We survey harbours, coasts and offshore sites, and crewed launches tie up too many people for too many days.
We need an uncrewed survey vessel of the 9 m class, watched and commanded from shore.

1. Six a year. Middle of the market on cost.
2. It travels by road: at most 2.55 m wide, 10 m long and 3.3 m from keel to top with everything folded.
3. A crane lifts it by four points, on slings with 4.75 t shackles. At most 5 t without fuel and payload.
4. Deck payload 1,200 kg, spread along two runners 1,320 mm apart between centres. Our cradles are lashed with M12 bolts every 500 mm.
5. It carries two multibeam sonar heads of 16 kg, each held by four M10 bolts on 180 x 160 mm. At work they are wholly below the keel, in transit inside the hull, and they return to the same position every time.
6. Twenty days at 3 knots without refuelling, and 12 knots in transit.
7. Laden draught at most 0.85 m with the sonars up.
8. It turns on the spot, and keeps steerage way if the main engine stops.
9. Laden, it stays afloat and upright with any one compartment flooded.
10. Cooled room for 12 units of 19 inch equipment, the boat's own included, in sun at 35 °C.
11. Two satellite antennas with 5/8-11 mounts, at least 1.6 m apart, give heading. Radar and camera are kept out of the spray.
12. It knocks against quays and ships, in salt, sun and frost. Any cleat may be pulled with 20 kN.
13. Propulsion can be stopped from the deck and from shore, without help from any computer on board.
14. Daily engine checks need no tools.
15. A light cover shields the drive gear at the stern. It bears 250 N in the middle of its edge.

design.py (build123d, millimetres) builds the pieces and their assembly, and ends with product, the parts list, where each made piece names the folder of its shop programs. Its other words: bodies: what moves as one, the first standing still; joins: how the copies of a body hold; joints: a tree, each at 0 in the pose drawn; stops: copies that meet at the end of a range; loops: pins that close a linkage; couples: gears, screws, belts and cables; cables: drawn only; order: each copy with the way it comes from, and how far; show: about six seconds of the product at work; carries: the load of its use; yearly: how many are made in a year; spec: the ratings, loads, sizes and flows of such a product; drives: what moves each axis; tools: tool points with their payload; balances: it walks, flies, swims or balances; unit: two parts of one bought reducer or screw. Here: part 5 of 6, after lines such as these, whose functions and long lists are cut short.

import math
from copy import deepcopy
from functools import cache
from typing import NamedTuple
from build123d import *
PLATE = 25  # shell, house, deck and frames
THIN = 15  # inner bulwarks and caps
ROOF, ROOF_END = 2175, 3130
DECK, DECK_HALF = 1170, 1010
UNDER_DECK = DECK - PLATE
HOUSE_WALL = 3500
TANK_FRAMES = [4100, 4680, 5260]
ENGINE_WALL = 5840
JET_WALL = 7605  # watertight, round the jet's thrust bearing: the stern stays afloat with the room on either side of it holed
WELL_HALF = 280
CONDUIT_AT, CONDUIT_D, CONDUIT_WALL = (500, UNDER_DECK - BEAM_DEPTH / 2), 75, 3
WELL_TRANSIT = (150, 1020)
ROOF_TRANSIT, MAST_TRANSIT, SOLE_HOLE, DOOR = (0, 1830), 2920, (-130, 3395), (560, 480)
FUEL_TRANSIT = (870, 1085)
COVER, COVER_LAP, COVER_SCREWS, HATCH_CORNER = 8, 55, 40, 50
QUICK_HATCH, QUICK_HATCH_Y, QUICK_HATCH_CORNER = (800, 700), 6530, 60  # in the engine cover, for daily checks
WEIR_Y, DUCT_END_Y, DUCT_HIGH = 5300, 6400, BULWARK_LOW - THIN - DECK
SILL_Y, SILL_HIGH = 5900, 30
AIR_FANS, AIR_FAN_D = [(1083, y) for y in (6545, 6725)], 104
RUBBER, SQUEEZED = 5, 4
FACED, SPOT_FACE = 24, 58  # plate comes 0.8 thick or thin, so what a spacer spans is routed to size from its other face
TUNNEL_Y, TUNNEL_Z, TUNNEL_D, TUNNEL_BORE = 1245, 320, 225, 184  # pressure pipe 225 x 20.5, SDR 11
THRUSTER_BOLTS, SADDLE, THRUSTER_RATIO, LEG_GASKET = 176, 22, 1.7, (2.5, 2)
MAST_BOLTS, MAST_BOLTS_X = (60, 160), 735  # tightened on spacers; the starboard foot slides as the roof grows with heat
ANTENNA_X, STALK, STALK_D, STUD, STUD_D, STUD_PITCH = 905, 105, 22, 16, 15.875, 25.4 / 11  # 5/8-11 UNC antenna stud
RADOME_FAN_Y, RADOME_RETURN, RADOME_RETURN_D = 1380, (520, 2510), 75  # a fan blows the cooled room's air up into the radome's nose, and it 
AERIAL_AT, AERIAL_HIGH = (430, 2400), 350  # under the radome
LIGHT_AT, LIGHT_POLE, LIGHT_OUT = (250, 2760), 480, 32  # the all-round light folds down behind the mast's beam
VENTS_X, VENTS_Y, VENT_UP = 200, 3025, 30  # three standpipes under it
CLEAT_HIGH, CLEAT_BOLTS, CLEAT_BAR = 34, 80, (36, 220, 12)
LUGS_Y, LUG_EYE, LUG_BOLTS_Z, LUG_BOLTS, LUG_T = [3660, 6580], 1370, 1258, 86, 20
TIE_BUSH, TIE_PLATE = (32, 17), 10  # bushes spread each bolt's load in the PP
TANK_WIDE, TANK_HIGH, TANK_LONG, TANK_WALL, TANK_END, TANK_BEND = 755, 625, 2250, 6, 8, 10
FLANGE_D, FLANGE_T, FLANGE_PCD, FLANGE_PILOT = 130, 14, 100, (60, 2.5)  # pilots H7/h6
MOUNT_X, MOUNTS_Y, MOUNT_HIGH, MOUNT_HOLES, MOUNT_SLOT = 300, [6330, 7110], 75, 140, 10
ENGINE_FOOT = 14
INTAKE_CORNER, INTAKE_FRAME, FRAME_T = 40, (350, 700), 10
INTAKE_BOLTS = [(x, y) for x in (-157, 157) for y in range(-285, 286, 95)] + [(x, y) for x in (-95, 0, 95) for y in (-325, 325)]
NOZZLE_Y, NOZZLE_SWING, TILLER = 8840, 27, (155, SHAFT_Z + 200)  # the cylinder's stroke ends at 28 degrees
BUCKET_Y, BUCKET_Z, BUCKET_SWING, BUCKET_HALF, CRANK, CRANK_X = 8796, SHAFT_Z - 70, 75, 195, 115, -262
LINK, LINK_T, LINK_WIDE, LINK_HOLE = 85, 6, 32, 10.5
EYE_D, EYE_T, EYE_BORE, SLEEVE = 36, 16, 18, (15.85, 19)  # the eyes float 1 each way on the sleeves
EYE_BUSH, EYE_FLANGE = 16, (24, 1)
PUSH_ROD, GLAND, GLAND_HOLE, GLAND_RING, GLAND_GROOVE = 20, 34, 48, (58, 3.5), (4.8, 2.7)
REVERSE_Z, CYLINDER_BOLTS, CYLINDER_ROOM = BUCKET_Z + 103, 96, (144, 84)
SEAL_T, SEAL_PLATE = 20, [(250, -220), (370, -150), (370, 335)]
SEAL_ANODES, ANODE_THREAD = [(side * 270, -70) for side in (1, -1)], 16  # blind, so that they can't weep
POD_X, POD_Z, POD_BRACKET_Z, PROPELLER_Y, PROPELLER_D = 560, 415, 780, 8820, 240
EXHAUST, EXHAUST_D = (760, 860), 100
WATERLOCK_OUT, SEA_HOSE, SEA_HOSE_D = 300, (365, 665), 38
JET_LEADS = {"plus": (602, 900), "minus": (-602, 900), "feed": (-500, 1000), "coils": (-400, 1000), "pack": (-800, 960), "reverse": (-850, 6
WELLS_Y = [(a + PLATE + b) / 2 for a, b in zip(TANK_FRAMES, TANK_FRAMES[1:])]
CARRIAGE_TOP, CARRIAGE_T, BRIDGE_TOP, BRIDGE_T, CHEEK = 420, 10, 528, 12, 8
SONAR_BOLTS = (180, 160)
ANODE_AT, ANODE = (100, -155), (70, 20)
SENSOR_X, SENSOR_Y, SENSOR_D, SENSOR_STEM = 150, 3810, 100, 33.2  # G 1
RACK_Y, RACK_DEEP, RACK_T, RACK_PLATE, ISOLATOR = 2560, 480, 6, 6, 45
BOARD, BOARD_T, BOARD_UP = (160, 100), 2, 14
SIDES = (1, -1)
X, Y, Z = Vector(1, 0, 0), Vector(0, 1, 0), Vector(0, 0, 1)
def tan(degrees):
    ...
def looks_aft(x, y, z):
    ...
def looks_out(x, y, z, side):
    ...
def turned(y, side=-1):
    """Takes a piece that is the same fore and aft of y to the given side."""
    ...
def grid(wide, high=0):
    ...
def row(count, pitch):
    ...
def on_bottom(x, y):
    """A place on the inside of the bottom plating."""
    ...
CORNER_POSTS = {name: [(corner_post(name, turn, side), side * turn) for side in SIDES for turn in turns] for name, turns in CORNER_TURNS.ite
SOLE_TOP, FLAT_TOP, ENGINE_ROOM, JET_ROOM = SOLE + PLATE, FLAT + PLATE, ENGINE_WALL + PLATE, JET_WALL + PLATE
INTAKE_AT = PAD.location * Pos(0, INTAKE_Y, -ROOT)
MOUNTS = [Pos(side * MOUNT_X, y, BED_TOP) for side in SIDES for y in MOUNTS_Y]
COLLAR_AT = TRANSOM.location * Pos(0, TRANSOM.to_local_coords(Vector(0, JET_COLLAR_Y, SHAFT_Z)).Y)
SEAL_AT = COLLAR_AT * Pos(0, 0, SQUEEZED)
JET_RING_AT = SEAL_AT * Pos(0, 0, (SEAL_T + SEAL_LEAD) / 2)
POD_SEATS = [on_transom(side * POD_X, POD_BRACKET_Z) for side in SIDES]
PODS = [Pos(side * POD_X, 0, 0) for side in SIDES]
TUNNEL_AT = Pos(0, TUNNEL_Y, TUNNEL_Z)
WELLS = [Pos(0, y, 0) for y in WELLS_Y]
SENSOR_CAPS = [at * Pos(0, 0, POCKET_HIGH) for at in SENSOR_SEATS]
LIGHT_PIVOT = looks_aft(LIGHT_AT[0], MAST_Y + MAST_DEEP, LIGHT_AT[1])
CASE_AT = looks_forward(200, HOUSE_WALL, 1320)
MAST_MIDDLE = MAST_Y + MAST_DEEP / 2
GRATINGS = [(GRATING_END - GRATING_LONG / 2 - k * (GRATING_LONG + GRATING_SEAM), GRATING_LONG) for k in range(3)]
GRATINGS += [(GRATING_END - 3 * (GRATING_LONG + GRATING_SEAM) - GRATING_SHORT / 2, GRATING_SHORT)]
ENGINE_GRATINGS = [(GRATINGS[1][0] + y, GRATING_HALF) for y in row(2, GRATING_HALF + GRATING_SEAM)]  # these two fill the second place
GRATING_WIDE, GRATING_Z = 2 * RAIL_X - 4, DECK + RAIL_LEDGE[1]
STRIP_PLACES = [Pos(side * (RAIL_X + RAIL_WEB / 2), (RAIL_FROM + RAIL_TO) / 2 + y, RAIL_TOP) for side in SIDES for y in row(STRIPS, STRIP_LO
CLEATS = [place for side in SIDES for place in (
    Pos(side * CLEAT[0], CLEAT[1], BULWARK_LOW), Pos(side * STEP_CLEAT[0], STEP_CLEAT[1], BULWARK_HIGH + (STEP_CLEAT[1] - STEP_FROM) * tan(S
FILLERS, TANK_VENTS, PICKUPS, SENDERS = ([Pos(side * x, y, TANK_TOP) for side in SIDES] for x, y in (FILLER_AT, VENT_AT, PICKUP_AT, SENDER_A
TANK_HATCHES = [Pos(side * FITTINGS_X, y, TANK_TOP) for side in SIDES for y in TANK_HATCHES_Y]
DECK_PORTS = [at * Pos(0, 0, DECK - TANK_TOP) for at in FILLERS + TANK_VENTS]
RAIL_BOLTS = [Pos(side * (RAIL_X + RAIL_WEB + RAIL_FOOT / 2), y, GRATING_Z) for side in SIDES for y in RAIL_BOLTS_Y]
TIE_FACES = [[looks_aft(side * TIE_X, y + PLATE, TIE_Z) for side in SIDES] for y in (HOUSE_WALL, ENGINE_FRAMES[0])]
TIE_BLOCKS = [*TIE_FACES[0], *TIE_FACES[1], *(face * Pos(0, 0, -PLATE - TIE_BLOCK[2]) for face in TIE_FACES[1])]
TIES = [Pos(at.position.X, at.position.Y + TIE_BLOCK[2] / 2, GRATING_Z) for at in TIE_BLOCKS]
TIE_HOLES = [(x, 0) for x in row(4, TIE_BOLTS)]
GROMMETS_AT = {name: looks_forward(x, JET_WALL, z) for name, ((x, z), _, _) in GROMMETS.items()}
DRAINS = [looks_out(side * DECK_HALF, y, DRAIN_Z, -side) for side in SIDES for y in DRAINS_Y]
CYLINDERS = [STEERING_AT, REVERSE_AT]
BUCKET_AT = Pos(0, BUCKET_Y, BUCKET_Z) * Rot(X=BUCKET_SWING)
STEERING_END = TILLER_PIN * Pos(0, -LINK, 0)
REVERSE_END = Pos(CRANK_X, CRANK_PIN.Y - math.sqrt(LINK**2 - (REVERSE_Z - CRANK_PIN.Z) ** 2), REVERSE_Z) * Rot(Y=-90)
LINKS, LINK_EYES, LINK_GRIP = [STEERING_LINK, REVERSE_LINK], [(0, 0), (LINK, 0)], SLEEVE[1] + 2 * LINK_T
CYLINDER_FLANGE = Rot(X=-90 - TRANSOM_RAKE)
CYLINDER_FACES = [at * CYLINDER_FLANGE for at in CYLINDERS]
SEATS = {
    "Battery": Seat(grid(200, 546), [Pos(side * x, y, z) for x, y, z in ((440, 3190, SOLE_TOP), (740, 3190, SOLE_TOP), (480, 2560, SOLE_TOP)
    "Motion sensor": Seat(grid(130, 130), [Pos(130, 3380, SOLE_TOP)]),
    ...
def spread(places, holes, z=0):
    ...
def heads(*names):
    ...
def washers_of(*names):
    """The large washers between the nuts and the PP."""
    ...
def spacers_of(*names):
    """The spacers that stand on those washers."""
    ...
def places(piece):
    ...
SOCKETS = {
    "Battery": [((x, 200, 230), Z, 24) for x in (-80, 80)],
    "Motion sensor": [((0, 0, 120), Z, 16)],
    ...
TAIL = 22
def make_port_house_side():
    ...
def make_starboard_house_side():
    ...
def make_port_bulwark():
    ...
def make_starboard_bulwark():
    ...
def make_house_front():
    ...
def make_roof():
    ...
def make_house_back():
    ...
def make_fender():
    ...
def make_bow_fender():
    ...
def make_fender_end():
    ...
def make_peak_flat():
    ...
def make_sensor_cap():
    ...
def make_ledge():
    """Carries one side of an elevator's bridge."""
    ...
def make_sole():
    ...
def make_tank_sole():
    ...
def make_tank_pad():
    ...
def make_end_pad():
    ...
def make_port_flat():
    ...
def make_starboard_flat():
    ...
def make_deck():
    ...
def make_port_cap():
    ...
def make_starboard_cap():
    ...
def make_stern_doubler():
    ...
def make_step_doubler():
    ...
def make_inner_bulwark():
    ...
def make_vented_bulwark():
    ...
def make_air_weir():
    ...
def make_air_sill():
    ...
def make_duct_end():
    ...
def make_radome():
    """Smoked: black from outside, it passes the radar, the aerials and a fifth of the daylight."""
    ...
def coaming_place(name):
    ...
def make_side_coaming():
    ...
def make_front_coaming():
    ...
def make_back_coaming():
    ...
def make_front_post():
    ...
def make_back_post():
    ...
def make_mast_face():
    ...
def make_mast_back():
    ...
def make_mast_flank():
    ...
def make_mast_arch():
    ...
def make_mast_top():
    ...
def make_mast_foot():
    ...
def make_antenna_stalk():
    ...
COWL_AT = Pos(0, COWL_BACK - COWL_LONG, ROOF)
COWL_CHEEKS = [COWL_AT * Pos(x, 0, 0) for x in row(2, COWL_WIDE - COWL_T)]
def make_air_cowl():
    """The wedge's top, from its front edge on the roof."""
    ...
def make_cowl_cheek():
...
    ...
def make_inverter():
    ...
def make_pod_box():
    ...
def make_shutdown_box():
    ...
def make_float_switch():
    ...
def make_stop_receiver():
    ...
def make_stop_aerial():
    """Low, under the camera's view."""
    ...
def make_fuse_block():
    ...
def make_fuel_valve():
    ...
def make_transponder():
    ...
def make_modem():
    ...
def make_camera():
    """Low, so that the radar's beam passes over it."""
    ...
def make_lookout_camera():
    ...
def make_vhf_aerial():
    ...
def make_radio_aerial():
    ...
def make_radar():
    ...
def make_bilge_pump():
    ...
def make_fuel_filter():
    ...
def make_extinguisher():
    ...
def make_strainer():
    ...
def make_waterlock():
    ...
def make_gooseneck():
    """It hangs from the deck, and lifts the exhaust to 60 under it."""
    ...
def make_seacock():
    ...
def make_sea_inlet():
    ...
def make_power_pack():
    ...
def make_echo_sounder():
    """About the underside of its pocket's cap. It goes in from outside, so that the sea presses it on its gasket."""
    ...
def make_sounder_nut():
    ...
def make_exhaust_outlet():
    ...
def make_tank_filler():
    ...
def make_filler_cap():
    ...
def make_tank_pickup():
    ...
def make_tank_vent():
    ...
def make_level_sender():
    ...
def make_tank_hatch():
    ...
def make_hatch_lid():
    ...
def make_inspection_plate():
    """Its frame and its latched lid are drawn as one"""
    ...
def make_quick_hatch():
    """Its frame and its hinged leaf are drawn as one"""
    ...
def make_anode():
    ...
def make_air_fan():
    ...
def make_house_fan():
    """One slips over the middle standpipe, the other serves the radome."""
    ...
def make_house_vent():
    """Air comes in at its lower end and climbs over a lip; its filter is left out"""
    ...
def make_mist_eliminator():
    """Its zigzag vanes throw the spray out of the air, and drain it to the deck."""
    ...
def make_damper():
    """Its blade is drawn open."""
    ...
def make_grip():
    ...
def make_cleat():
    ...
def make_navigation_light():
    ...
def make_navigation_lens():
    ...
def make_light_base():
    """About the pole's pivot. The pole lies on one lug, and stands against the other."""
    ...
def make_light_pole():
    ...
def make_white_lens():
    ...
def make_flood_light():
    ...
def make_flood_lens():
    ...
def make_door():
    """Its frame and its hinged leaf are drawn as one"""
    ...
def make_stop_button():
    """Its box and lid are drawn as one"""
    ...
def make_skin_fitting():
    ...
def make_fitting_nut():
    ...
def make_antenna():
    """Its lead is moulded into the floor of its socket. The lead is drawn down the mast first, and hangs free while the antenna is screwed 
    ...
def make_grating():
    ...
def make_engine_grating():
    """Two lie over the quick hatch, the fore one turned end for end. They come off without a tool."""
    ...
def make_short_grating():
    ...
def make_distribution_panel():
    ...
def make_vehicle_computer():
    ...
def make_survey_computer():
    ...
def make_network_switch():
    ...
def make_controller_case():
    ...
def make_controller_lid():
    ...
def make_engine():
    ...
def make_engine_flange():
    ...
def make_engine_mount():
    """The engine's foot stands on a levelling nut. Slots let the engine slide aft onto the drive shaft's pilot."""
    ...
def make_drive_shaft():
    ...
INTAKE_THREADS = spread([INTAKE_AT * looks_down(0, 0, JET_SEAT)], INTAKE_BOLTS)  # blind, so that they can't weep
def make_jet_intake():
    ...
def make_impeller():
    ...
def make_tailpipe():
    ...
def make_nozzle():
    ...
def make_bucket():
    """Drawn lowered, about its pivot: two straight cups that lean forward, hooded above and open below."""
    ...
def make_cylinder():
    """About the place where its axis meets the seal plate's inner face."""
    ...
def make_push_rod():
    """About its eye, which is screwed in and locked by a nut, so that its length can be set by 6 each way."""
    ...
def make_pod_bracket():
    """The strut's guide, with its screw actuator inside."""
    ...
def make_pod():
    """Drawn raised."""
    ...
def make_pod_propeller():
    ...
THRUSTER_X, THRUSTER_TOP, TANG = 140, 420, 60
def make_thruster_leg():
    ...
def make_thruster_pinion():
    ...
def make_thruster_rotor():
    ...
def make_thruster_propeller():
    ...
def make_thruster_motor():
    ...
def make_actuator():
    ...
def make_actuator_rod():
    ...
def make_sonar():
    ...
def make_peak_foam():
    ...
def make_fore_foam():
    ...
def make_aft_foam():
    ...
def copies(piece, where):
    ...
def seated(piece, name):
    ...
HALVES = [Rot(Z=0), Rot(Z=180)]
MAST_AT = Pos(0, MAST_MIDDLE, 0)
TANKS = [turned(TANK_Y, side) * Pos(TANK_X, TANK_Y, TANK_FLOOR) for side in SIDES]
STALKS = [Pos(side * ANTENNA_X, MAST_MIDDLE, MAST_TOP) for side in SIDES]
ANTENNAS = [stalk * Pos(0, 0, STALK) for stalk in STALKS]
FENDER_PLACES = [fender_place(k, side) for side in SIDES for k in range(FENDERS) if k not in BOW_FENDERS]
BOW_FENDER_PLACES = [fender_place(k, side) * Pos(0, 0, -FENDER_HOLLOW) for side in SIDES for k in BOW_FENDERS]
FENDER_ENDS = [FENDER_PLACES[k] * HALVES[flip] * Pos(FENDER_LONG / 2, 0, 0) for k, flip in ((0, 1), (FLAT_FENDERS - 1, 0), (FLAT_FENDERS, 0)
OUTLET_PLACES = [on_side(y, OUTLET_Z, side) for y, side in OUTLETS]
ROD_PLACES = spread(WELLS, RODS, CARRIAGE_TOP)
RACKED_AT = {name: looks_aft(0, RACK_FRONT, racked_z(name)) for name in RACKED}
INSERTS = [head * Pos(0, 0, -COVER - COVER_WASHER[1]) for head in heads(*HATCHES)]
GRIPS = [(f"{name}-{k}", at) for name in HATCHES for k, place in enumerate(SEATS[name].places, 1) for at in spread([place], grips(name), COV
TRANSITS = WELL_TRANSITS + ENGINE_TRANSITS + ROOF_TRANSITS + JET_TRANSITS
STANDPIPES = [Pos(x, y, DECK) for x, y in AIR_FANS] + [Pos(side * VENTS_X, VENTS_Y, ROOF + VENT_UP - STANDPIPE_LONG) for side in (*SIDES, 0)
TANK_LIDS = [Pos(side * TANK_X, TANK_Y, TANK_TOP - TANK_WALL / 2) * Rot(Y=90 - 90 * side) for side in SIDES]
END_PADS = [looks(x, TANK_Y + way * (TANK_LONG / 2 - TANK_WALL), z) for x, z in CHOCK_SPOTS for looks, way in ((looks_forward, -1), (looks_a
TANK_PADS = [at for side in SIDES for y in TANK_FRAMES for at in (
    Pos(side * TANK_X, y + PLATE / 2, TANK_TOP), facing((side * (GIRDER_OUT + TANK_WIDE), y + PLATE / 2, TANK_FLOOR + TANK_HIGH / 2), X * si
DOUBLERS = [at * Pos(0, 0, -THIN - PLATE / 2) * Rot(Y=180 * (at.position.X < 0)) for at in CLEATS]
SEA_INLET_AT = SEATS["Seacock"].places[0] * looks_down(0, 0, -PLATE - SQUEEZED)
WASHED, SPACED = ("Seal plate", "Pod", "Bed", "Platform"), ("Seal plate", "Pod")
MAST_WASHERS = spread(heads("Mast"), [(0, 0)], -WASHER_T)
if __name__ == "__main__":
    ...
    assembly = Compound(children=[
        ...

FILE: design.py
        *copies(make_sensor_cap(), SENSOR_CAPS),  # Sensor cap

        *copies(make_ledge(), [well * half for well in WELLS for half in HALVES]),  # Ledge
        Pos() * make_sole(),  # Sole-1
        *copies(make_tank_sole(), [turned((HOUSE_WALL + PLATE + ENGINE_WALL) / 2, side) for side in SIDES]),  # Tank sole
        Pos() * make_peak_flat(),  # Peak flat-1
        Pos() * make_peak_foam(),  # Peak foam-1
        Pos() * make_fore_foam(),  # Fore foam-1
        Pos() * make_aft_foam(),  # Aft foam-1
        Pos() * make_port_flat(),  # Port flat-1
        Pos() * make_starboard_flat(),  # Starboard flat-1
        Pos() * make_deck(),  # Deck-1
        Pos() * make_port_bulwark(),  # Port bulwark-1
        Pos() * make_starboard_bulwark(),  # Starboard bulwark-1
        Pos() * make_vented_bulwark(),  # Vented bulwark-1
        Pos(-2 * DECK_HALF - THIN, 0, 0) * make_inner_bulwark(),  # Inner bulwark-1
        *copies(make_air_weir(), [turned(WEIR_Y + THIN / 2, side) for side in SIDES]),  # Air weir
        *copies(make_air_sill(), [turned(SILL_Y + THIN / 2, side) for side in SIDES]),  # Air sill
        *copies(make_duct_end(), [turned(DUCT_END_Y + THIN / 2, side) for side in SIDES]),  # Duct end
        *copies(make_stern_doubler(), DOUBLERS[::2]),  # Stern doubler
        *copies(make_step_doubler(), DOUBLERS[1::2]),  # Step doubler
        Pos() * make_port_cap(),  # Port cap-1
        Pos() * make_starboard_cap(),  # Starboard cap-1
        Pos() * make_port_house_side(),  # Port house side-1
        Pos() * make_starboard_house_side(),  # Starboard house side-1
        Pos() * make_house_front(),  # House front-1
        Pos() * make_house_back(),  # House back-1
        Pos() * make_roof(),  # Roof-1
        *copies(make_fender(), FENDER_PLACES),  # Fender
        *copies(make_bow_fender(), BOW_FENDER_PLACES),  # Bow fender
        *copies(make_fender_end(), FENDER_ENDS),  # Fender end
        Pos() * make_radome(),  # Radome-1
        Pos() * make_radome_tape(),  # Radome tape-1
        *copies(make_side_coaming(), [coaming_place("port"), coaming_place("starboard")]),  # Side coaming
        coaming_place("front") * make_front_coaming(),  # Front coaming-1
        coaming_place("back") * make_back_coaming(),  # Back coaming-1
        *copies(make_front_post(), [foot for foot, _ in CORNER_POSTS["front"]]),  # Front post
        *copies(make_back_post(), [foot for foot, _ in CORNER_POSTS["back"]]),  # Back post
        Pos() * make_mast_face(),  # Mast face-1
        Pos() * make_mast_back(),  # Mast back-1
        *copies(make_mast_flank(), [MAST_AT * half for half in HALVES]),  # Mast flank
        *copies(make_mast_foot(), [MAST_AT * half for half in HALVES]),  # Mast foot
        MAST_AT * make_mast_arch(),  # Mast arch-1
        MAST_AT * make_mast_top(),  # Mast top-1
        *copies(make_antenna_stalk(), STALKS),  # Antenna stalk
        *copies(make_antenna(), ANTENNAS),  # Antenna
        COWL_AT * make_air_cowl(),  # Air cowl-1
        *copies(make_cowl_cheek(), COWL_CHEEKS),  # Cowl cheek
        *seated(make_radar_shelf(), "Radar shelf"),  # Radar shelf
        Pos() * make_port_rail(),  # Port rail-1
        Pos() * make_starboard_rail(),  # Starboard rail-1
        *copies(make_wear_strip(), STRIP_PLACES),  # Wear strip
        *copies(make_lifting_lug(), [Pos(0, y, 0) * half for half in HALVES for y in LUGS_Y]),  # Lifting lug
        *copies(make_tie_block(), TIE_BLOCKS),  # Tie block
        *copies(make_tie_plate(), spread(TIE_FACES[0], [(0, 0)], -PLATE - TIE_PLATE)),  # Tie plate
        *copies(make_tie_bush(), spread(TIE_FACES[0] + TIE_FACES[1], TIE_HOLES, -PLATE)),  # Tie bush
        *copies(make_tie_spacer(), spread(TIES, [(0, 0)], UNDER_DECK - GRATING_Z)),  # Tie spacer
        *copies(make_tie_washer(), TIES),  # Tie washer
        *copies(make_rail_spacer(), spread(RAIL_BOLTS, [(0, 0)], UNDER_DECK - GRATING_Z)),  # Rail spacer
        *seated(make_nut_plate(), "Nut plate"),  # Nut plate
        *copies(make_rail_washer(), RAIL_BOLTS + washers_of(*WASHED) + MAST_WASHERS),  # Rail washer
        *copies(make_grating(), [Pos(0, y, GRATING_Z) for y, _ in GRATINGS[::2]]),  # Grating
        *copies(make_engine_grating(), [Pos(0, y, GRATING_Z) * half for (y, _), half in zip(ENGINE_GRATINGS, HALVES[::-1])]),  # Engine grating
        Pos(0, GRATINGS[-1][0], GRATING_Z) * make_short_grating(),  # Short grating-1
        Pos() * make_platform(),  # Platform-1
        *copies(make_platform_gusset(), [Pos(x, 0, 0) for x in row(2, 480)]),  # Platform gusset
        *seated(make_well_gasket(), "Well cover"),  # Well gasket
        *seated(make_engine_gasket(), "Engine cover"),  # Engine gasket
        *seated(make_jet_gasket(), "Jet cover"),  # Jet gasket
        *seated(make_service_gasket(), "Service cover"),  # Service gasket
        *seated(make_well_cover(), "Well cover"),  # Well cover
        *seated(make_engine_cover(), "Engine cover"),  # Engine cover
        *seated(make_jet_cover(), "Jet cover"),  # Jet cover
        *seated(make_service_cover(), "Service cover"),  # Service cover
        Pos(0, QUICK_HATCH_Y, DECK + COVER) * make_quick_hatch(),  # Quick hatch-1
        *copies(make_grip(), [at for _, at in GRIPS]),  # Grip
        *copies(make_cover_washer(), [insert * Pos(0, 0, COVER) for insert in INSERTS]),  # Cover washer
        *copies(make_tank_body(), TANKS),  # Tank body
        *copies(make_tank_end(), [tank * Pos(0, y, 0) for tank in TANKS for y in row(2, TANK_LONG - 2 * TANK_WALL - TANK_END)]),  # Tank end
        *copies(make_tank_baffle(), [tank * Pos(0, y, 0) for tank in TANKS for y in BAFFLES]),  # Tank baffle
        *copies(make_tank_lid(), TANK_LIDS),  # Tank lid
        *copies(make_tank_pad(), TANK_PADS),  # Tank pad
        *copies(make_end_pad(), END_PADS),  # End pad
        Pos() * make_port_bed(),  # Port bed-1
        Pos() * make_starboard_bed(),  # Starboard bed-1
        *copies(make_bed_spacer(), spacers_of("Bed") + spread(MAST_WASHERS, [(0, 0)], -PLATE)),  # Bed spacer
        *copies(make_engine_mount(), MOUNTS),  # Engine mount
        Pos() * make_engine(),  # Engine-1
        Pos() * make_engine_flange(),  # Engine flange-1
        Pos() * make_drive_shaft(),  # Drive shaft-1
        Pos() * make_shaft_guard(),  # Shaft guard-1
        Pos() * make_jet_intake(),  # Jet intake-1
        Pos() * make_impeller(),  # Impeller-1
        INTAKE_AT * Pos(0, 0, -PLATE) * Rot(Y=180) * make_intake_frame(),  # Intake frame-1
        *copies(make_intake_spacer(), spread([INTAKE_AT], INTAKE_BOLTS, FRAME_T - PLATE)),  # Intake spacer
        INTAKE_AT * Pos(0, 0, FACED) * make_intake_gasket(),  # Intake gasket-1
        JET_RING_AT * make_jet_ring(),  # Jet ring-1
        COLLAR_AT * make_transom_gasket(),  # Transom gasket-1
        SEAL_AT * make_seal_plate(),  # Seal plate-1
        *copies(make_spacer(), spacers_of(*SPACED)),  # Spacer
        Pos() * make_tailpipe(),  # Tailpipe-1
        Pos() * make_nozzle(),  # Nozzle-1
        BUCKET_AT * make_bucket(),  # Bucket-1
        *copies(make_cylinder(), CYLINDERS),  # Cylinder
        *copies(make_gland_ring(), spread(CYLINDER_FACES, [(0, 0)], -GLAND_GROOVE[1] / 2)),  # Gland ring
        *copies(make_push_rod(), [STEERING_END, REVERSE_END]),  # Push rod
        *copies(make_link(), [link * Pos(0, 0, z) for link in LINKS for z in row(2, LINK_GRIP - LINK_T)]),  # Link
        *copies(make_eye_bush(), spread(LINKS, LINK_EYES, (EYE_T - EYE_FLANGE[1]) / 2)),  # Eye bush
        *copies(make_sleeve(), spread(LINKS, LINK_EYES)),  # Sleeve
        *copies(make_pod_gasket(), POD_SEATS),  # Pod gasket
        *copies(make_pod_bracket(), PODS),  # Pod bracket
        *copies(make_pod(), PODS),  # Pod
        *copies(make_pod_propeller(), [pod * looks_aft(0, PROPELLER_Y, POD_Z) for pod in PODS]),  # Pod propeller
        TUNNEL_AT * make_thruster_leg(),  # Thruster leg-1
        TUNNEL_AT * make_leg_gasket(),  # Leg gasket-1
        TUNNEL_AT * looks_out(THRUSTER_X, 0, 0, 1) * make_thruster_propeller(),  # Thruster propeller-1
        TUNNEL_AT * make_thruster_pinion(),  # Thruster pinion-1
        TUNNEL_AT * make_thruster_motor(),  # Thruster motor-1
        TUNNEL_AT * make_thruster_rotor(),  # Thruster rotor-1
        *copies(make_elevator_beam(), [well * half for well in WELLS for half in HALVES]),  # Elevator beam
        *copies(make_bridge(), WELLS),  # Bridge
        *seated(make_nut_bar(), "Nut bar"),  # Nut bar
        *seated(make_guide_bush(), "Guide bush"),  # Guide bush
        *copies(make_bush_washer(), heads("Guide bush")),  # Bush washer
        *copies(make_guide_rod(), ROD_PLACES),  # Guide rod
        *copies(make_stop_disc(), [at * Pos(0, 0, ROD_LONG) for at in ROD_PLACES]),  # Stop disc
        *copies(make_carriage(), WELLS),  # Carriage
        *copies(make_carriage_lug(), [well * half for well in WELLS for half in HALVES]),  # Carriage lug
        *copies(make_anode(), spread(WELLS, [ANODE_AT], CARRIAGE_TOP) + spread([SEAL_AT], SEAL_ANODES, SEAL_T)),  # Anode
        *copies(make_actuator(), WELLS),  # Actuator
        *copies(make_actuator_rod(), WELLS),  # Actuator rod
        *copies(make_sonar(), WELLS),  # Sonar
        Pos(0, RACK_Y, 0) * make_rack_base(),  # Rack base-1
        *copies(make_rack_side(), [Pos(0, RACK_Y, 0) * half for half in HALVES]),  # Rack side
        Pos(0, RACK_Y, 0) * make_rack_top(),  # Rack top-1
        RACKED_AT["Distribution panel"] * make_distribution_panel(),  # Distribution panel-1
        RACKED_AT["Vehicle computer"] * make_vehicle_computer(),  # Vehicle computer-1
        RACKED_AT["Survey computer"] * make_survey_computer(),  # Survey computer-1
        RACKED_AT["Network switch"] * make_network_switch(),  # Network switch-1
        CASE_AT * make_controller_case(),  # Controller case-1
        CASE_AT * Pos(0, 0, BOARD_UP) * make_controller_board(),  # Controller board-1
        CASE_AT * make_controller_lid(),  # Controller lid-1
        *seated(make_battery(), "Battery"),  # Battery
        *seated(make_start_battery(), "Start battery"),  # Start battery
        *seated(make_motion_sensor(), "Motion sensor"),  # Motion sensor
        *seated(make_climate_unit(), "Climate unit"),  # Climate unit
        *seated(make_isolator(), "Isolator"),  # Isolator
        *seated(make_contactor_box(), "Contactor box"),  # Contactor box
        *seated(make_pod_box(), "Pod box"),  # Pod box
        *seated(make_shutdown_box(), "Shutdown box"),  # Shutdown box
        *seated(make_inverter(), "Inverter"),  # Inverter
        *seated(make_bilge_pump(), "Bilge pump"),  # Bilge pump
        *seated(make_float_switch(), "Float switch"),  # Float switch
        *seated(make_service_panel(), "Service panel"),  # Service panel
        *seated(make_fuel_filter(), "Fuel filter"),  # Fuel filter
        *seated(make_fuel_valve(), "Fuel valve"),  # Fuel valve
        *seated(make_fuse_block(), "Fuse block"),  # Fuse block
        *seated(make_extinguisher(), "Extinguisher"),  # Extinguisher
        *seated(make_power_pack(), "Power pack"),  # Power pack
        *seated(make_strainer(), "Strainer"),  # Strainer
        *seated(make_waterlock(), "Waterlock"),  # Waterlock
        *seated(make_gooseneck(), "Gooseneck"),  # Gooseneck
        *seated(make_seacock(), "Seacock"),  # Seacock
        *copies(make_echo_sounder(), SENSOR_CAPS),  # Echo sounder
        *copies(make_sounder_gasket(), spread(SENSOR_CAPS, [(0, 0)], -RUBBER)),  # Sounder gasket
        *copies(make_sounder_nut(), spread(SENSOR_CAPS, [(0, 0)], PLATE)),  # Sounder nut
        *seated(make_exhaust_outlet(), "Exhaust outlet"),  # Exhaust outlet
        SEA_INLET_AT * make_sea_inlet(),  # Sea inlet-1
        SEA_INLET_AT * Pos(0, 0, -SQUEEZED) * make_inlet_gasket(),  # Inlet gasket-1
        *copies(make_tank_filler(), FILLERS),  # Tank filler
        *copies(make_filler_cap(), FILLERS),  # Filler cap
        *copies(make_tank_vent(), TANK_VENTS),  # Tank vent
        *copies(make_level_sender(), SENDERS),  # Level sender
        *copies(make_deck_grommet(), DECK_PORTS),  # Deck grommet
        *copies(make_tank_pickup(), PICKUPS),  # Tank pickup
        *copies(make_tank_hatch(), TANK_HATCHES),  # Tank hatch
        *copies(make_hatch_lid(), TANK_HATCHES),  # Hatch lid
        *seated(make_inspection_plate(), "Inspection plate"),  # Inspection plate
        *copies(make_transit(), TRANSITS),  # Transit
        GROMMETS_AT["Jet grommet"] * make_jet_grommet(),  # Jet grommet-1
        GROMMETS_AT["Exhaust grommet"] * make_exhaust_grommet(),  # Exhaust grommet-1
        GROMMETS_AT["Hose grommet"] * make_hose_grommet(),  # Hose grommet-1
        *seated(make_air_fan(), "Air fan"),  # Air fan
        *seated(make_damper(), "Damper"),  # Damper
        *seated(make_mist_eliminator(), "Mist eliminator"),  # Mist eliminator
        *copies(make_duct_drain(), DRAINS),  # Duct drain
        *seated(make_house_fan(), "House fan"),  # House fan
        *seated(make_house_vent(), "House vent"),  # House vent
        *copies(make_cleat(), CLEATS),  # Cleat
        *copies(make_cleat_bush(), spread(CLEATS, grid(0, CLEAT_BOLTS), -THIN - PLATE)),  # Cleat bush
        *seated(make_cleat_bar(), "Cleat bar"),  # Cleat bar
        *seated(make_door(), "Door"),  # Door
        *seated(make_stop_button(), "Stop button"),  # Stop button
        *seated(make_stop_receiver(), "Stop receiver"),  # Stop receiver
        *seated(make_stop_aerial(), "Stop aerial"),  # Stop aerial
        *seated(make_radar(), "Radar"),  # Radar
        *seated(make_camera(), "Camera"),  # Camera
        *seated(make_transponder(), "Transponder"),  # Transponder
        *seated(make_modem(), "Modem"),  # Modem
        *seated(make_lookout_camera(), "Lookout camera"),  # Lookout camera
        *seated(make_vhf_aerial(), "VHF aerial"),  # VHF aerial
        *seated(make_radio_aerial(), "Radio aerial"),  # Radio aerial
        *seated(make_navigation_light(), "Port light"),  # Port light
        *seated(make_navigation_lens(), "Port light"),  # Red lens
        *seated(make_navigation_light(), "Starboard light"),  # Starboard light
        *seated(make_navigation_lens(), "Starboard light"),  # Green lens
        LIGHT_PIVOT * make_light_base(),  # Light base-1
        LIGHT_PIVOT * make_light_pole(),  # Light pole-1
        LIGHT_PIVOT * make_white_lens(),  # White lens-1
        *seated(make_flood_light(), "Flood light"),  # Flood light
        *seated(make_flood_lens(), "Flood light"),  # Flood lens
        *copies(make_skin_fitting(), OUTLET_PLACES),  # Skin fitting
        *copies(make_fitting_nut(), [at * Pos(0, 0, -PLATE) * Rot(X=180) for at in OUTLET_PLACES]),  # Fitting nut
        *copies(make_tapping_screw(), places("Tapping screw")),  # Tapping screw
        *copies(make_long_tapping_screw(), places("Long tapping screw")),  # Long tapping screw
        *copies(make_radome_screw(), places("Radome screw")),  # Radome screw
        *copies(make_intake_bolt(), places("Intake bolt")),  # Intake bolt
        *copies(make_strip_screw(), places("Strip screw")),  # Strip screw
        *copies(make_tailpipe_screw(), places("Tailpipe screw")),  # Tailpipe screw
        *copies(make_cap_screw(), places("Cap screw")),  # Cap screw
        *copies(make_wing_screw(), places("Wing screw")),  # Wing screw
        *copies(make_rack_screw(), places("Rack screw")),  # Rack screw
        *copies(make_lid_screw(), places("Lid screw")),  # Lid screw
        *copies(make_board_screw(), places("Board screw")),  # Board screw
        *copies(make_small_tapping_screw(), places("Small tapping screw")),  # Small tapping screw
        *copies(make_guard_screw(), places("Guard screw")),  # Guard screw
        *copies(make_cleat_screw(), places("Cleat screw")),  # Cleat screw
        *copies(make_cover_screw(), places("Cover screw")),  # Cover screw
        *copies(make_insert(), INSERTS),  # Insert
        *copies(make_short_bolt(), places("Short bolt")),  # Short bolt
        *copies(make_mount_bolt(), places("Mount bolt")),  # Mount bolt
        *copies(make_bed_bolt(), places("Bed bolt")),  # Bed bolt
        *copies(make_bolt(), places("Bolt")),  # Bolt
        *copies(make_long_bolt(), places("Long bolt")),  # Long bolt
        *copies(make_nut(), places("Nut")),  # Nut
        *copies(make_pin_bolt(), places("Pin bolt")),  # Pin bolt
        *copies(make_pin_nut(), places("Pin nut")),  # Pin nut
        *copies(make_lug_bolt(), places("Lug bolt")),  # Lug bolt
        *copies(make_cylinder_bolt(), places("Cylinder bolt")),  # Cylinder bolt
        *copies(make_rail_bolt(), places("Rail bolt")),  # Rail bolt
        *copies(make_tie_bolt(), places("Tie bolt")),  # Tie bolt
        *copies(make_block_bolt(), places("Block bolt")),  # Block bolt
        *copies(make_post_bolt(), places("Post bolt")),  # Post bolt
        *copies(make_large_nut(), places("Large nut")),  # Large nut
    ])


# ---------------------------------------------------------------- cables and hoses
# Cables are clipped every 400, hoses have two clamps at each end, and the conduits' ends are packed with compound; none of these is drawn
UNIT_PLACES = {**{name: seat.places for name, seat in SEATS.items()}, **{name: [at] for name, at in RACKED_AT.items()},
               "Engine": [Pos()], "Jet intake": [Pos()], "Cylinder": CYLINDERS, "Thruster motor": [TUNNEL_AT], "Actuator": WELLS, "Sonar": WELLS, "Tank pickup": PICKUPS, "Level sender": SENDERS, "Echo sounder": SENSOR_CAPS}


def end_of(place, at, way):
    """A cable's end on a placed piece: where, and which way the cable leaves."""
    start = (place * Pos(at)).position
    return start, (place * Pos(Vector(at) + way)).position - start


def plug(name, socket=0, copy=0):
    at, way, _ = SOCKETS[name][socket]
    return end_of(UNIT_PLACES[name][copy], Vector(at) + way * TAIL, way)


def behind(place, depth=PLATE):
    return end_of(place, (0, 0, -depth), -Z)


def terminal(socket):
    """On the controller board, straight in through a gland of its case."""
    (x, _, z), way, _ = SOCKETS["Controller case"][socket]
    return *end_of(CASE_AT, Vector(x, 0, z) + way * (BOARD[1] / 2), way), 95


def lead(d, start, end, *via, finish="black rubber", body="hull"):
    """A cable from end to end past the corners via, which are rounded. Its last end may ride on another body."""
    stand_off = [tip[0] + tip[1] * (tip[2] if len(tip) > 2 else 4 * d + 10) for tip in (start, end)]
    corners = [start[0], stand_off[0], *map(Vector, via), stand_off[1], end[0]]
    runs = [b - a for a, b in zip(corners, corners[1:])]
    wanted = [0, *(3.6 * d * tan(a.get_angle(b) / 2) + 2 for a, b in zip(runs, runs[1:])), 0]
    room = [min(1, 0.98 * run.length / (a + b)) for run, a, b in zip(runs, wanted, wanted[1:])]
    points = [(corners[0], runs[0])]
    for k in range(1, len(runs)):
        back = wanted[k] * min(room[k - 1], room[k])
        points += [(corners[k] - runs[k - 1].normalized() * back, runs[k - 1]), (corners[k] + runs[k].normalized() * back, runs[k])]
    points.append((corners[-1], runs[-1]))
    return {"d": d, "finish": finish, "through": [[body if k > len(points) - 4 else "hull", [round(v, 2) for v in p], [round(v, 4) for v in way.normalized()]] for k, (p, way) in enumerate(points)]}


def in_conduit(side, dx, dz, start, end):
    return [(side * CONDUIT_AT[0] + dx, y, CONDUIT_AT[1] + dz) for y in (start, end)]


def in_transit(side, dx, dz, end):
    return [(side * WELL_TRANSIT[0] + dx, y, WELL_TRANSIT[1] + dz) for y in (HOUSE_WALL - 130, end)]


def in_jet_wall(run, *ys, dx=0, dz=0):
    x, z = JET_LEADS[run]
    return [(x + dx, y, z + dz) for y in ys]


def to_roof(socket, dx, dy):
    x, y = ROOF_TRANSIT[0] + dx, ROOF_TRANSIT[1] + dy
    tip, way = plug("Network switch", socket)
    return [(tip.X, tip.Y + 35, 1500), (x, y, 1500), (x, y, ROOF + 15)]

def up_the_mast(side, dx=0, top=None):
    """Through the roof and up a leg, as far as so many corners."""
    return [(side * (x + dx), y, z) for x, y, z in ((MAST_BOLTS_X, MAST_TRANSIT, 1900), (MAST_BOLTS_X, MAST_TRANSIT, 2300), (590, MAST_MIDDLE, 2700), (640, MAST_MIDDLE, 2796))][:top]


def sender_lead(k, socket, *via):
    x, z = SIDES[k] * FUEL_TRANSIT[0], FUEL_TRANSIT[1] - 11
    return lead(6, plug("Level sender", 0, k), plug(SHUTDOWN, socket), (x, ENGINE_WALL - 50, z), (x, ENGINE_ROOM + 45, z), *via, **DATA)


def to_well(k, side, dx, dz):
    """Through the transits into a well. On its way aft it keeps to the side of the fore well, clear of that elevator."""
    x, z = side * WELL_TRANSIT[0] + dx, WELL_TRANSIT[1] + dz
    past = [(x, TANK_FRAMES[0] + 70, z), *((side * (WELL_HALF - 20), y, z) for y in (TANK_FRAMES[0] + 150, TANK_FRAMES[1] - 100)), (x, TANK_FRAMES[1] - 40, z)]
    return [(x, HOUSE_WALL - 130, z), *past * k, (x, WELLS_Y[k] - 210, z)]


def sonar_lead(k):
    y = WELLS_Y[k]
    return lead(10, plug("Survey computer", 9 - k), (*plug("Sonar", 0, k), 520), *to_well(k, -1, 6 - 12 * k, -8), (-200, y - 210, 620), (-200, y - 100, 620), (-200, y - 100, 960),
                body=("fore carriage", "aft carriage")[k])


def hydraulic(k):
    start, end = plug("Power pack", k), plug("Cylinder", k % 2, 1 - k // 2)
    passage = in_jet_wall(CYLINDER_RUNS[k // 2], JET_WALL - 15, JET_ROOM + 40, dx=14 * (k % 2) - 7, dz=-5)
    return lead(12, start, end, *passage, (start[0].X + 60, 7850, 850 + 15 * k), (end[0].X, end[0].Y - 120, 850 + 15 * k))


def bank_lead(run, pole, battery, socket, *via, **finish):
    """From the pod bank straight up, and aft through the jet wall."""
    start = plug("Battery", pole, battery)
    return lead(22, (*start, JET_LEADS[run][1] - start[0].Z), plug(POD_BOX, socket), *in_jet_wall(run, JET_ROOM + 70), *via, **finish)


RED, HOSE, DATA, EARTH = ({"finish": f"{colour} rubber"} for colour in ("red", "white", "blue", "green"))
BOX, PANEL_19, VEHICLE, SURVEY, SWITCH, FUSES = "Contactor box", "Distribution panel", "Vehicle computer", "Survey computer", "Network switch", "Fuse block"
POD_BOX, SHUTDOWN, STOP = "Pod box", "Shutdown box", "Stop receiver"
CYLINDER_RUNS = ("reverse", "steering")
CABLES = [
    # Banks
    lead(14, plug("Battery", 1, 0), plug("Battery", 0, 2), **RED),
    lead(14, plug("Battery", 1, 3), plug("Battery", 0, 1), **RED),
    lead(14, plug("Battery", 1, 5), plug("Battery", 0, 4), (-400, 2950, 1090), (400, 2950, 1090), **RED),
    lead(14, plug("Battery", 0, 3), plug(BOX, 0), (-760, 3440, 1030), (-460, 3440, 1030)),
    lead(14, plug("Battery", 1, 1), plug(BOX, 1), **RED),
    lead(14, plug("Battery", 0, 5), plug(BOX, 2), (-278, 3300, 1040)),
    lead(14, plug("Battery", 1, 4), plug(BOX, 3), (560, 3050, 1060), (-222, 3250, 1060), **RED),
    lead(14, plug("Battery", 1, 2), plug(BOX, 4), (760, 3320, 1040), (-100, 3320, 1060), **RED),
    lead(14, plug("Battery", 0, 0), plug(BOX, 5), (260, 3420, 975), (-40, 3420, 975)),
    lead(22, plug("Battery", 1, 7), plug("Battery", 0, 6), **RED),
    bank_lead("plus", 1, 6, 4, (-108, 8300, 930), **RED),
    bank_lead("minus", 0, 7, 1, (54, 8300, 985)),
    # Heavy loads
    lead(14, plug(BOX, 6), plug(FUSES, 3), *in_conduit(-1, -12, -12, 3230, 6075), (-130, 6075, 900), **RED),
    lead(14, plug(BOX, 7), plug(FUSES, 4), *in_conduit(-1, 12, -12, 3200, 6045), (-158, 6045, 900)),
    lead(22, plug(FUSES, 6), plug(POD_BOX, 2), (-500, 6060, 760), *in_jet_wall("feed", 6400, JET_ROOM + 70), (0, 8330, 1050)),
    *[lead(22, plug(POD_BOX, 5 + k), behind(at, PLATE + 15)) for k, at in enumerate(POD_SEATS)],
    lead(14, plug(BOX, 8), plug("Thruster motor", 0), (-350, 1750, 1390), (-18, 1520, 900), **RED),
    lead(14, plug(BOX, 9), plug("Thruster motor", 1), (-310, 1750, 1390), (18, 1520, 940)),
    lead(14, plug(BOX, 10), plug(PANEL_19, 9), (-180, 3020, 1200), (-180, 3020, 800)),
    lead(20, (*plug(BOX, 11), 40), (*plug("Inverter", 0), 40)),
    lead(10, plug("Inverter", 1), plug(PANEL_19, 8), (-140, 3060, 1150), (-140, 3060, 800)),
    lead(14, plug(POD_BOX, 0), plug("Power pack", 6), (-108, 8380, 980), *in_jet_wall("pack", JET_ROOM + 70, 7230)),
    lead(10, plug(BOX, 13), plug(POD_BOX, 3), (-190, 3150, 1200), (508, 3150, 1150), *in_conduit(1, 8, 14, 3300, 6000), (-130, 6000, 1120), (-430, 6400, 1010), *in_jet_wall("coils", JET_WALL - 100, JET_ROOM + 70), (54, 8300, 1070), **DATA),
    lead(6, plug("Inverter", 2), end_of(heads("Earth")[0], (0, 0, 6), Z), (-400, 2900, 1300), (-400, 2286, 1320), **EARTH),
    lead(6, plug("Inverter", 3), plug("Engine", 7), (-840, 3100, 1230), (490, 3100, 1130), *in_conduit(1, -10, 16, 3300, 5960), (-200, 5960, 1115), (-260, 6330, 1020), **EARTH),
    lead(7, plug(VEHICLE, 7), plug(BOX, 14), (-100, 3100, 1200), **DATA),
    lead(7, plug(VEHICLE, 9), plug("Thruster motor", 2), (-330, 2870, 1080), (-330, 2150, 1100), (-330, 1700, 900), (0, 1560, 720), **DATA),
    # Rack
    *[lead(8, plug(PANEL_19, k), plug(name, k)) for k, name in ((5, VEHICLE), (6, SURVEY), (7, SWITCH))],
    *[lead(6, plug(SWITCH, k), plug(name, k), **DATA) for k, name in ((4, VEHICLE), (3, SURVEY))],
    lead(10, plug(PANEL_19, 0), plug("Climate unit"), (320, 2875, 1120), (320, 2150, 1120)),
    *[lead(100, (*plug("Climate unit", socket), 700), (*end_of(pipe, (0, 0, 0), -Z), 380), **HOSE) for socket, pipe in ((1, STANDPIPES[3]), (2, STANDPIPES[2]))],
    lead(12, plug("Climate unit", 3), end_of(on_bottom(-60, 3370), (0, 0, 0), Z), (-60, 3370, 687), **HOSE),
    lead(6, plug(VEHICLE, 3), plug("Motion sensor"), (80, 3190, 1000), (130, 3380, 950), **DATA),
    lead(5, plug(VEHICLE, 2), plug(SURVEY, 2), **DATA),
    lead(6, plug(PANEL_19, 11), plug("House fan"), (180, 2940, 755), (180, 2940, 1400), (-118, VENTS_Y, 1600)),
    lead(6, plug(PANEL_19, 13), plug("House fan", 0, 1), (20, 3020, 755), (20, 3020, 1440), (-60, 1720, 1440), (-118, RADOME_FAN_Y, 1700)),
    lead(6, plug(PANEL_19, 12), plug(STOP, 3), (140, 2965, 755), (140, 2965, 1260), (754, 3250, 1260)),
    lead(5, plug(STOP, 2), (*plug("Stop aerial"), 22), (718, 3250, 1420), (420, 2700, 1900), (200, 2030, 1900), (*ROOF_TRANSIT, 1900), (*ROOF_TRANSIT, ROOF + 25), (0, 1735, ROOF + 25)),
    *[lead(6, plug(SWITCH, socket), (*plug(name), 30), *to_roof(socket, dx, dy), **DATA)
      for name, socket, dx, dy in (("Transponder", 0, 9, 0), ("Radar", 1, 0, 9), ("Camera", 8, 0, -9), ("Modem", 9, -9, 0))],
    lead(6, plug(SWITCH, 10), behind(SEATS["Lookout camera"].places[0]), (-360, 2925, 1330), *up_the_mast(-1, -9, 2), **DATA),
    *[lead(5, plug(box, 1), plug(aerial), (side * 300, 1900, ROOF + 30), (side * AERIAL_AT[0], 2250, ROOF + 30)) for side, box, aerial in ((1, "Transponder", "VHF aerial"), (-1, "Modem", "Radio aerial"))],
    *[lead(5, plug(VEHICLE, socket), (*end_of(antenna, (0, 0, STUD + 8), -Z), STALK + STUD + 42), (side * 330, 2915, 1250), *up_the_mast(side))
      for side, antenna, socket in zip(SIDES, ANTENNAS, (0, 10))],
    sonar_lead(0), sonar_lead(1),
    *[lead(7, plug(SURVEY, socket), plug("Echo sounder", 0, k), *in_transit(side, 0, 10, 3700)) for k, (side, socket) in enumerate(zip(SIDES, (1, 4)))],
    *[lead(7, plug(PANEL_19, socket), behind(place), (side * 60, 2980, 1130), (side * 950, 3150, 1130)) for side, socket, place in zip(SIDES, (1, 4), SEATS["Flood light"].places)],
    lead(6, plug(PANEL_19, 3), plug("Bilge pump", 1, 0), (-100, 3050, 800), (-100, 3420, 800)),
    lead(6, plug(PANEL_19, 10), plug("Bilge pump", 1, 3), (-305, 2850, 1040), (-305, 2150, 1060), (-305, 1700, 840), (-80, 1530, 640)),
    # Controller
    lead(10, terminal(0), plug(PANEL_19, 2), (110, 3300, 900), (110, 3000, 800)),
    lead(7, terminal(1), plug(VEHICLE, 1), **DATA),
    *[lead(9, terminal(2 + k), plug("Actuator", 0, k), (188 + 24 * k, 3370, 1140), *to_well(k, 1, 12 * k - 6, -7)) for k in range(2)],
    lead(8, terminal(4), plug("Engine", 2), (300, 3350, 1100), *in_conduit(1, -10, 0, 3350, 6050), (-330, 6050, 1000), (-340, 6480, 950), **DATA),
    lead(8, terminal(5), plug("Power pack", 7), (330, 3390, 1110), *in_conduit(1, 10, 0, 3390, 6080), (-560, 6110, 980), (-570, 6600, 960), (-770, 7380, 860), **DATA),
    lead(9, terminal(6), (*plug(BOX, 12), 40), (40, 3430, 1465)),
    lead(6, terminal(7), behind(LIGHT_PIVOT), (164, 3330, 1520), (500, 2930, 1560), *up_the_mast(1, -9, 3), (555, MAST_MIDDLE, LIGHT_AT[1]), (LIGHT_AT[0], MAST_MIDDLE, LIGHT_AT[1])),
    lead(6, terminal(8), behind(SEATS["Starboard light"].places[0]), (188, 3300, 1500), (188, 3080, 1600), (-800, 3080, 1700)),
    lead(6, terminal(9), behind(SEATS["Port light"].places[0]), (212, 3300, 1500), (800, 3080, 1700)),
    lead(7, terminal(10), plug(STOP, 0), (300, 3380, 1500), (560, 3340, 1420), **RED),
    lead(7, plug(STOP, 1), behind(SEATS["Stop button"].places[0]), (682, 3330, 1480), (560, 3290, 1620), **RED),
    # Engine room
    lead(14, plug("Start battery", 0), plug("Engine", 0), (-450, 6680, 800), **RED),
    lead(14, plug("Start battery", 1), plug("Engine", 1)),
    lead(20, plug("Engine", 4), plug(FUSES, 5), (-427, 6090, 660), (-186, 6090, 660), **RED),
    lead(6, plug(SHUTDOWN, 12), plug("Bilge pump", 1, 1), (380, 5900, 515), (60, 5890, 515), (60, 5890, 960), (-213, 5960, 990), (-213, 5960, 1090), (-213, 5740, 1090)),
    lead(5, plug(SHUTDOWN, 11), plug("Float switch", 0, 1), (420, 5900, 500), (45, 5890, 500), (45, 5890, 945), (-235, 5985, 975), (-235, 5985, 1101), (-208, 5915, 1101), (-208, 5780, 1101), (120, 5780, 1101), **DATA),
    lead(6, plug(SHUTDOWN, 14), plug("Bilge pump", 1, 2), (200, 5960, 470), (100, 5960, 430)),
    lead(5, plug(SHUTDOWN, 13), plug("Float switch", 0, 0), (240, 5985, 480), (-120, 5985, 480), **DATA),
    lead(6, plug(SHUTDOWN, 10), plug("Seacock", 1), (460, 5960, 495), *in_jet_wall("bilge", 6100, JET_ROOM + 30, dz=-10)),
    lead(5, plug(SHUTDOWN, 15), plug("Float switch", 0, 2), (546, 5960, 520), *in_jet_wall("bilge", 6130, JET_ROOM + 25), **DATA),
    lead(6, plug(SHUTDOWN, 16), plug("Bilge pump", 1, 4), (560, 5980, 535), *in_jet_wall("bilge", 6160, JET_ROOM + 50, dz=10), (120, 7710, 620), (-230, 7710, 620)),
    lead(6, end_of(heads("Seal plate")[0], (0, 0, -70), -Z), plug("Jet intake"), **EARTH),
    lead(8, plug(FUSES, 0), plug(SHUTDOWN, 4), **RED),
    lead(6, plug(SHUTDOWN, 0), plug("Extinguisher"), (560, 6060, 700), (700, 6060, 986)),
    *[lead(7, plug(SHUTDOWN, 1 + k), plug("Air fan", 0, k), (420 - 40 * k, 6120 + 20 * k, 600), (900, 6250, 640 - 20 * k), (900, y, 800)) for k, (_, y) in enumerate(AIR_FANS)],
    lead(6, plug(SHUTDOWN, 3), plug("Engine", 8), (345, 6080, 660), (345, 6250, 960), **DATA),
    lead(6, plug(SHUTDOWN, 5), plug("Damper", 0, 0), (480, 6080, 740), (1000, 6080, 760)),
    lead(6, plug(SHUTDOWN, 8), plug("Damper", 0, 1), (320, 6085, 560), (-1000, 6085, 560)),
    lead(6, plug(SHUTDOWN, 9), plug("Fuel valve", 3), (280, 6070, 575), (-880, 6070, 575)),
    sender_lead(0, 6, (840, 6100, 880), (420, 6100, 790)), sender_lead(1, 7, (-930, 6100, 900), (-930, 6100, 590), (360, 6100, 590)),
    *[lead(6, plug("Power pack", 4 + k), plug("Cylinder", 2, 1 - k), *in_jet_wall(run, JET_WALL - 15, JET_ROOM + 25, dz=11), (-760 + 60 * k, 7720, 830), ((CRANK_X, TILLER[0])[k], 8150, 790), **DATA)
      for k, run in enumerate(CYLINDER_RUNS)],
    # Hydraulics, sea water, exhaust, bilge water, and fuel, whose feed and return are drawn as one hose
    *map(hydraulic, range(4)),
    lead(12, plug("Tank pickup", 0, 0), plug("Fuel valve", 1), (FUEL_TRANSIT[0], 5950, FUEL_TRANSIT[1]), (650, 5950, 1020), (-780, 5915, 1020)),
    lead(12, plug("Tank pickup", 0, 1), plug("Fuel valve", 0), (-FUEL_TRANSIT[0], 5940, FUEL_TRANSIT[1])),
    lead(12, plug("Fuel valve", 2), plug("Fuel filter", 0, 0), (-880, 6020, 990)),
    lead(12, plug("Fuel filter", 1, 0), plug("Fuel filter", 0, 1)),
    lead(12, plug("Fuel filter", 1, 1), plug("Engine", 3), (-400, 6200, 950), (-400, 6580, 900)),
    lead(SEA_HOSE_D, (*plug("Seacock"), 210), (*plug("Strainer", 0), 110), *[(SEA_HOSE[0], y, SEA_HOSE[1]) for y in (JET_ROOM + 20, 6960)]),
    lead(38, (*plug("Strainer", 1), 40), (*plug("Engine", 5), 40)),
    lead(EXHAUST_D, (*plug("Engine", 6), 60), (*plug("Waterlock", 0), 60)),
    lead(EXHAUST_D, (*plug("Waterlock", 1), 60), (*plug("Gooseneck", 0), 60)),
    lead(EXHAUST_D, (*plug("Gooseneck", 1), 30), (*behind(SEATS["Exhaust outlet"].places[0], PLATE + 70), 30)),
    lead(25, plug("Bilge pump", 0, 3), (*behind(OUTLET_PLACES[3], PLATE + 50), 70), (-110, 1558, 1040), (-330, 1520, 1040), **HOSE),
    lead(25, plug("Bilge pump", 0, 0), (*behind(OUTLET_PLACES[2], PLATE + 50), 70), (-130, 3445, 990), (-320, 3300, 990), (-820, 3300, 990), **HOSE),
    lead(25, plug("Bilge pump", 0, 1), behind(OUTLET_PLACES[1], PLATE + 50), (-196, 5700, 1090), (-196, 6020, 1090), (-850, 6200, 980), (-850, 6620, 940), **HOSE),
    lead(25, plug("Bilge pump", 0, 2), behind(OUTLET_PLACES[0], PLATE + 50), (130, 5920, 900), (850, 6200, 980), (850, 6620, 940), **HOSE),
    lead(25, plug("Bilge pump", 0, 4), behind(OUTLET_PLACES[4], PLATE + 50), (-200, 7685, 1090), (-910, 7685, 1090), **HOSE),
]


# ---------------------------------------------------------------- product
GREY, ORANGE, BRIGHT, STEEL = "#4a4b4d plastic", "#d9603c plastic", "aluminium", "stainless steel"
SHEET_ALUMINIUM, BAR_ALUMINIUM, A4 = "aluminium 5052-H32", "aluminium 6061-T6", "stainless steel 316"


def made(material, finish, names):
    return {name: {"folder": name.lower().replace(" ", "_"), "material": material, "finish": finish} for name in names.split(", ")}


def bought(what, finish, material, grams, **more):
    return {"bought": what, "finish": finish, "material": material, "grams": grams, **more}


def thread(d, pitch, place, length, male=False):
    """A thread from a place, down its z."""
    return {"male": male, "d": d, "pitch": pitch, "from": list(place.position), "to": list((place * Pos(0, 0, -length)).position)}


def tapped(d, pitch, where, length, below=0):
    return [thread(d, pitch, place * Pos(0, 0, -below), length) for place in where]


COARSE = {10: 1.5, 12: 1.75, 16: 2}


def bolt(d, length, grams, plain=0):
    return bought(f"serrated flange bolt DIN 6921 M{d} x {length}", STEEL, A4, grams, threads=[thread(d, COARSE[d], Pos(0, 0, -plain), length - plain, male=True)])


def nut(d, grams):
    return bought(f"serrated flange nut DIN 6923 M{d}", STEEL, A4, grams, threads=[thread(d, COARSE[d], Pos(0, 0, d), d)])


def standard(size):
    return {"bought": size, "finish": STEEL, "material": A4}


ENGINE = "inboard diesel motor 169 kW 3800 rpm with 1.22:1 gearbox, high-rise exhaust elbow, 12 V starter and 24 V 140 A alternator"
JET, JET_END = "waterjet intake with 290 mm impeller, screen, anodes, thrust bearing and face seal", "waterjet tailpipe with stator, steering nozzle and reverse bucket"
CYLINDER = "hydraulic cylinder 32/20 x 145, 120 bar, with position sensor and adjustable eye"
POD, LEG = "retractable electric pod motor 24 V 3 kW with built-in controller, 240 mm propeller and self-locking transom lift 24 V 5 A, 1500 N, stroke 240", "bow thruster bevel gearbox 1.7:1 with propeller for a 185 tunnel"
THRUSTER = "bow thruster motor 24 V 3.1 kW with controller and tunnel saddle"
FOAM = "two-part polyurethane resin, poured, that foams to 50 g a litre"
ACTUATOR = "sealed self-locking linear actuator 24 V 5 A, 2500 N, stroke 510, with settable limit switches, overload cut-off and position sensor"
SIDELIGHTS = {colour: f"LED navigation light, {colour}, 24 V 2 W" for colour in ("red", "green")}
ALL_ROUND = "LED all-round white light 24 V 3 W on a folding pole with a locking hinge"
FLOOD = "LED flood light 24 V 12 W"
PIECES = {
    **made("PP", GREY, "Fore keel, Aft keel, Keel pad, Stem guard, Port bottom, Starboard bottom, Port strake, Starboard strake, Port side, Starboard side, Transom, Tunnel, "
           "Collision bulkhead, Room frame A, Room frame B, Room frame C, Arch A, Arch B, Arch C, House wall, Engine wall, Jet wall, Tank frame A, "
           "Tank frame B, Tank frame C, Engine frame A, Engine frame B, Engine frame D, Port well side, Starboard well side, Well wall, Aft well wall, Girder, Tank beam, Side beam, "
           "Post, Conduit, Standpipe, Chock, Stern eye, Intake block, Sensor seat, Sole, Tank sole, Peak flat, Port flat, Starboard flat, Deck, Port bulwark, Starboard bulwark, Inner bulwark, Port cap, Starboard cap, House back, "
           "Roof, Air cowl, Cowl cheek, Fender, Bow fender, Fender end, Side coaming, Front coaming, Back coaming, Front post, Back post, Sensor cap, Ledge, Vented bulwark, Air weir, Duct end, "
           "Air sill, Intake ramp, Intake lip, Stern doubler, Step doubler"),
    **made("PP", ORANGE, "Port house side, Starboard house side, House front"),
    **made("acrylic", "#0d0d0c plastic", "Radome"),
    **made("HDPE", "black plastic", "Wear strip"),
    **made("acetal (POM)", "white plastic", "Guide bush"),
    **made("foam", "black foam", "Well gasket, Service gasket, Engine gasket, Jet gasket"),  # closed-cell chloroprene
    **made("rubber EPDM", "black rubber", "Intake gasket, Transom gasket, Pod gasket, Sounder gasket, Inlet gasket"),
    **made("rubber NBR", "black rubber", "Tank pad, End pad"),
    **made(SHEET_ALUMINIUM, "anodised aluminium", "Seal plate"),
    **made(SHEET_ALUMINIUM, "#434446 paint", "Mast face, Mast back, Mast flank, Mast foot, Mast arch, Mast top"),
    **made(BAR_ALUMINIUM, "#434446 paint", "Antenna stalk"),
    **made(SHEET_ALUMINIUM, BRIGHT, "Radar shelf, Platform, Platform gusset, Well cover, Service cover, Engine cover, Jet cover, Tank body, Tank end, Tank baffle, Tank lid, Shaft guard, "
           "Service panel, Elevator beam, Bridge, Carriage, Carriage lug, Rack base, Rack side, Rack top, Intake frame, Tie plate"),
    **made(BAR_ALUMINIUM, BRIGHT, "Port rail, Starboard rail, Port bed, Starboard bed, Tie block, Tie bush"),
    **made(A4, STEEL, "Lifting lug, Rail washer, Cleat bar, Guide rod, Stop disc, Link, Sleeve, Intake spacer, Spacer, Bed spacer, Nut bar, Rail spacer, Nut plate, Tie spacer, Tie washer, Cleat bush"),
    **made("FR4", "green", "Controller board"),
    "Engine": bought(ENGINE, "#8d9296 paint", "cast iron", 378000),
    "Engine flange": bought(ENGINE, "steel", "alloy steel 42CrMo4", 3300, threads=tapped(10, 1.5, heads("Engine flange"), FLANGE_T, FLANGE_T)),
    "Engine mount": bought("flexible engine mount 130 kg with slotted base, M16 stud and levelling nut", "black paint", "mild steel S235", 1500, threads=[thread(16, 2, Pos(0, 0, MOUNT_HIGH + ENGINE_FOOT + 22), 36, male=True)]),
    "Drive shaft": bought("flanged drive shaft 360 long with two flexible joints and 60 h6 pilots, 800 N m", "black paint", "steel C45", 12000),
    "Jet intake": bought(JET, "#9aa0a4 paint", "aluminium A356", 72000, threads=tapped(8, 1.25, heads("Tailpipe"), 20, FLANGE_T) + tapped(10, 1.5, INTAKE_THREADS, 21)),
    "Impeller": bought(JET, STEEL, A4, 28000, threads=tapped(10, 1.5, heads("Jet flange"), FLANGE_T, FLANGE_T)),
    "Tailpipe": bought(JET_END, "#9aa0a4 paint", "aluminium A356", 12000),
    "Nozzle": bought(JET_END, "#9aa0a4 paint", "aluminium A356", 3000),
    "Bucket": bought(JET_END, "#9aa0a4 paint", "aluminium A356", 7000),
    "Cylinder": bought(CYLINDER, "black paint", A4, 2600, threads=tapped(10, 1.5, spread([CYLINDER_FLANGE], grid(0, CYLINDER_BOLTS)), 22)),
    "Push rod": bought(CYLINDER, STEEL, A4, 800),
    "Power pack": bought("hydraulic power pack 24 V 800 W, 120 bar, with two proportional valves on CAN", "black paint", "mild steel S235", 22000),
    "Pod": bought(POD, "black paint", "aluminium A356", 17000),
    "Pod bracket": bought(POD, "black paint", "aluminium A356", 9000),
    "Pod propeller": bought(POD, "black plastic", "PA6-GF30", 1500),
    "Thruster leg": bought(LEG, "black paint", "phosphor bronze", 4500, threads=tapped(10, 1.5, spread([Pos(0, 0, TUNNEL_BORE / 2 - LEG_GASKET[1])], grid(THRUSTER_BOLTS)), 20)),
    "Leg gasket": bought(LEG, "black rubber", "rubber NBR", 25),
    "Thruster propeller": bought(LEG, "black plastic", "acetal (POM)", 700),
    "Thruster pinion": bought(LEG, STEEL, A4, 200),
    "Thruster motor": bought(THRUSTER, "black paint", "aluminium A356", 11000),
    "Thruster rotor": bought(THRUSTER, "steel", "steel C45", 5000),
    "Peak foam": bought(FOAM, "yellow foam", "foam", 7000),
    "Fore foam": bought(FOAM, "yellow foam", "foam", 17000),
    "Aft foam": bought(FOAM, "yellow foam", "foam", 24000),
    "Actuator": bought(ACTUATOR, "black paint", BAR_ALUMINIUM, 5200),
    "Actuator rod": bought(ACTUATOR, STEEL, A4, 1600),
    "Sonar": bought("multibeam sonar head 24 V 60 W", "black plastic", "TPU", 16000, threads=tapped(10, 1.5, spread([Pos(0, 0, CARRIAGE_TOP - CARRIAGE_T)], grid(*SONAR_BOLTS)), 24)),
    "Echo sounder": bought("through-hull echo sounder 24 V 10 W with G 1 stem", "black plastic", "TPU", 2500, threads=[thread(SENSOR_STEM, 2.309, Pos(0, 0, PLATE + 35), 50, male=True)]),
    "Sounder nut": bought("flanged back nut G 1", "bronze", "phosphor bronze", 300, threads=[thread(SENSOR_STEM, 2.309, Pos(0, 0, 20), 20)]),
    "Motion sensor": bought("inertial motion sensor 24 V 8 W", "blue paint", BAR_ALUMINIUM, 2400),
    "Antenna": bought("GNSS antenna 5 V 0.3 W, 5/8-11 mount, with 5 m lead and FME plug", "white plastic", "ASA", 500, threads=[thread(STUD_D, STUD_PITCH, Pos(0, 0, STUD + 8), STUD + 8)]),
    "Radar": bought("solid-state dome radar 24 V 20 W", "white plastic", "ASA", 7000),
    "Camera": bought("all-round low-light camera 24 V 15 W", "white paint", BAR_ALUMINIUM, 2000),
    "Lookout camera": bought("sealed daylight and thermal camera 24 V 12 W with rear lead", "#434446 paint", BAR_ALUMINIUM, 1200),
    "VHF aerial": bought("helical VHF aerial 162 MHz for AIS, deck mount", "black plastic", "ASA", 250),
    "Radio aerial": bought("4G, broadband radio and Iridium aerial, deck mount", "white plastic", "ASA", 450),
    "Transponder": bought("AIS transponder 24 V 5 W", "black plastic", "ABS", 800),
    "Modem": bought("4G, broadband radio and Iridium modem 24 V 15 W", "black plastic", "ABS", 900),
    "Battery": bought("AGM battery 12 V 220 Ah in its tray, with terminal fuse and boots", "grey plastic", "PP", 67000),
    "Start battery": bought("AGM start battery 12 V 110 Ah in its tray, with isolator and boots", "black plastic", "PP", 33000),
    "Contactor box": bought("DC distribution box 24 V 500 A with fuses, isolator and thruster contactor", "light grey plastic", "PC", 14000),
    "Pod box": bought("DC distribution box 24 V 400 A with fuses, isolator, three contactors and 100 A current-limiting charge relay", "light grey plastic", "PC", 8000),
    "Shutdown box": bought("engine room monitor and fire shutdown unit 24 V 30 A with fan relays, monitored pump outputs, valve output, level and flood inputs and CAN", "light grey plastic", "PC", 1500),
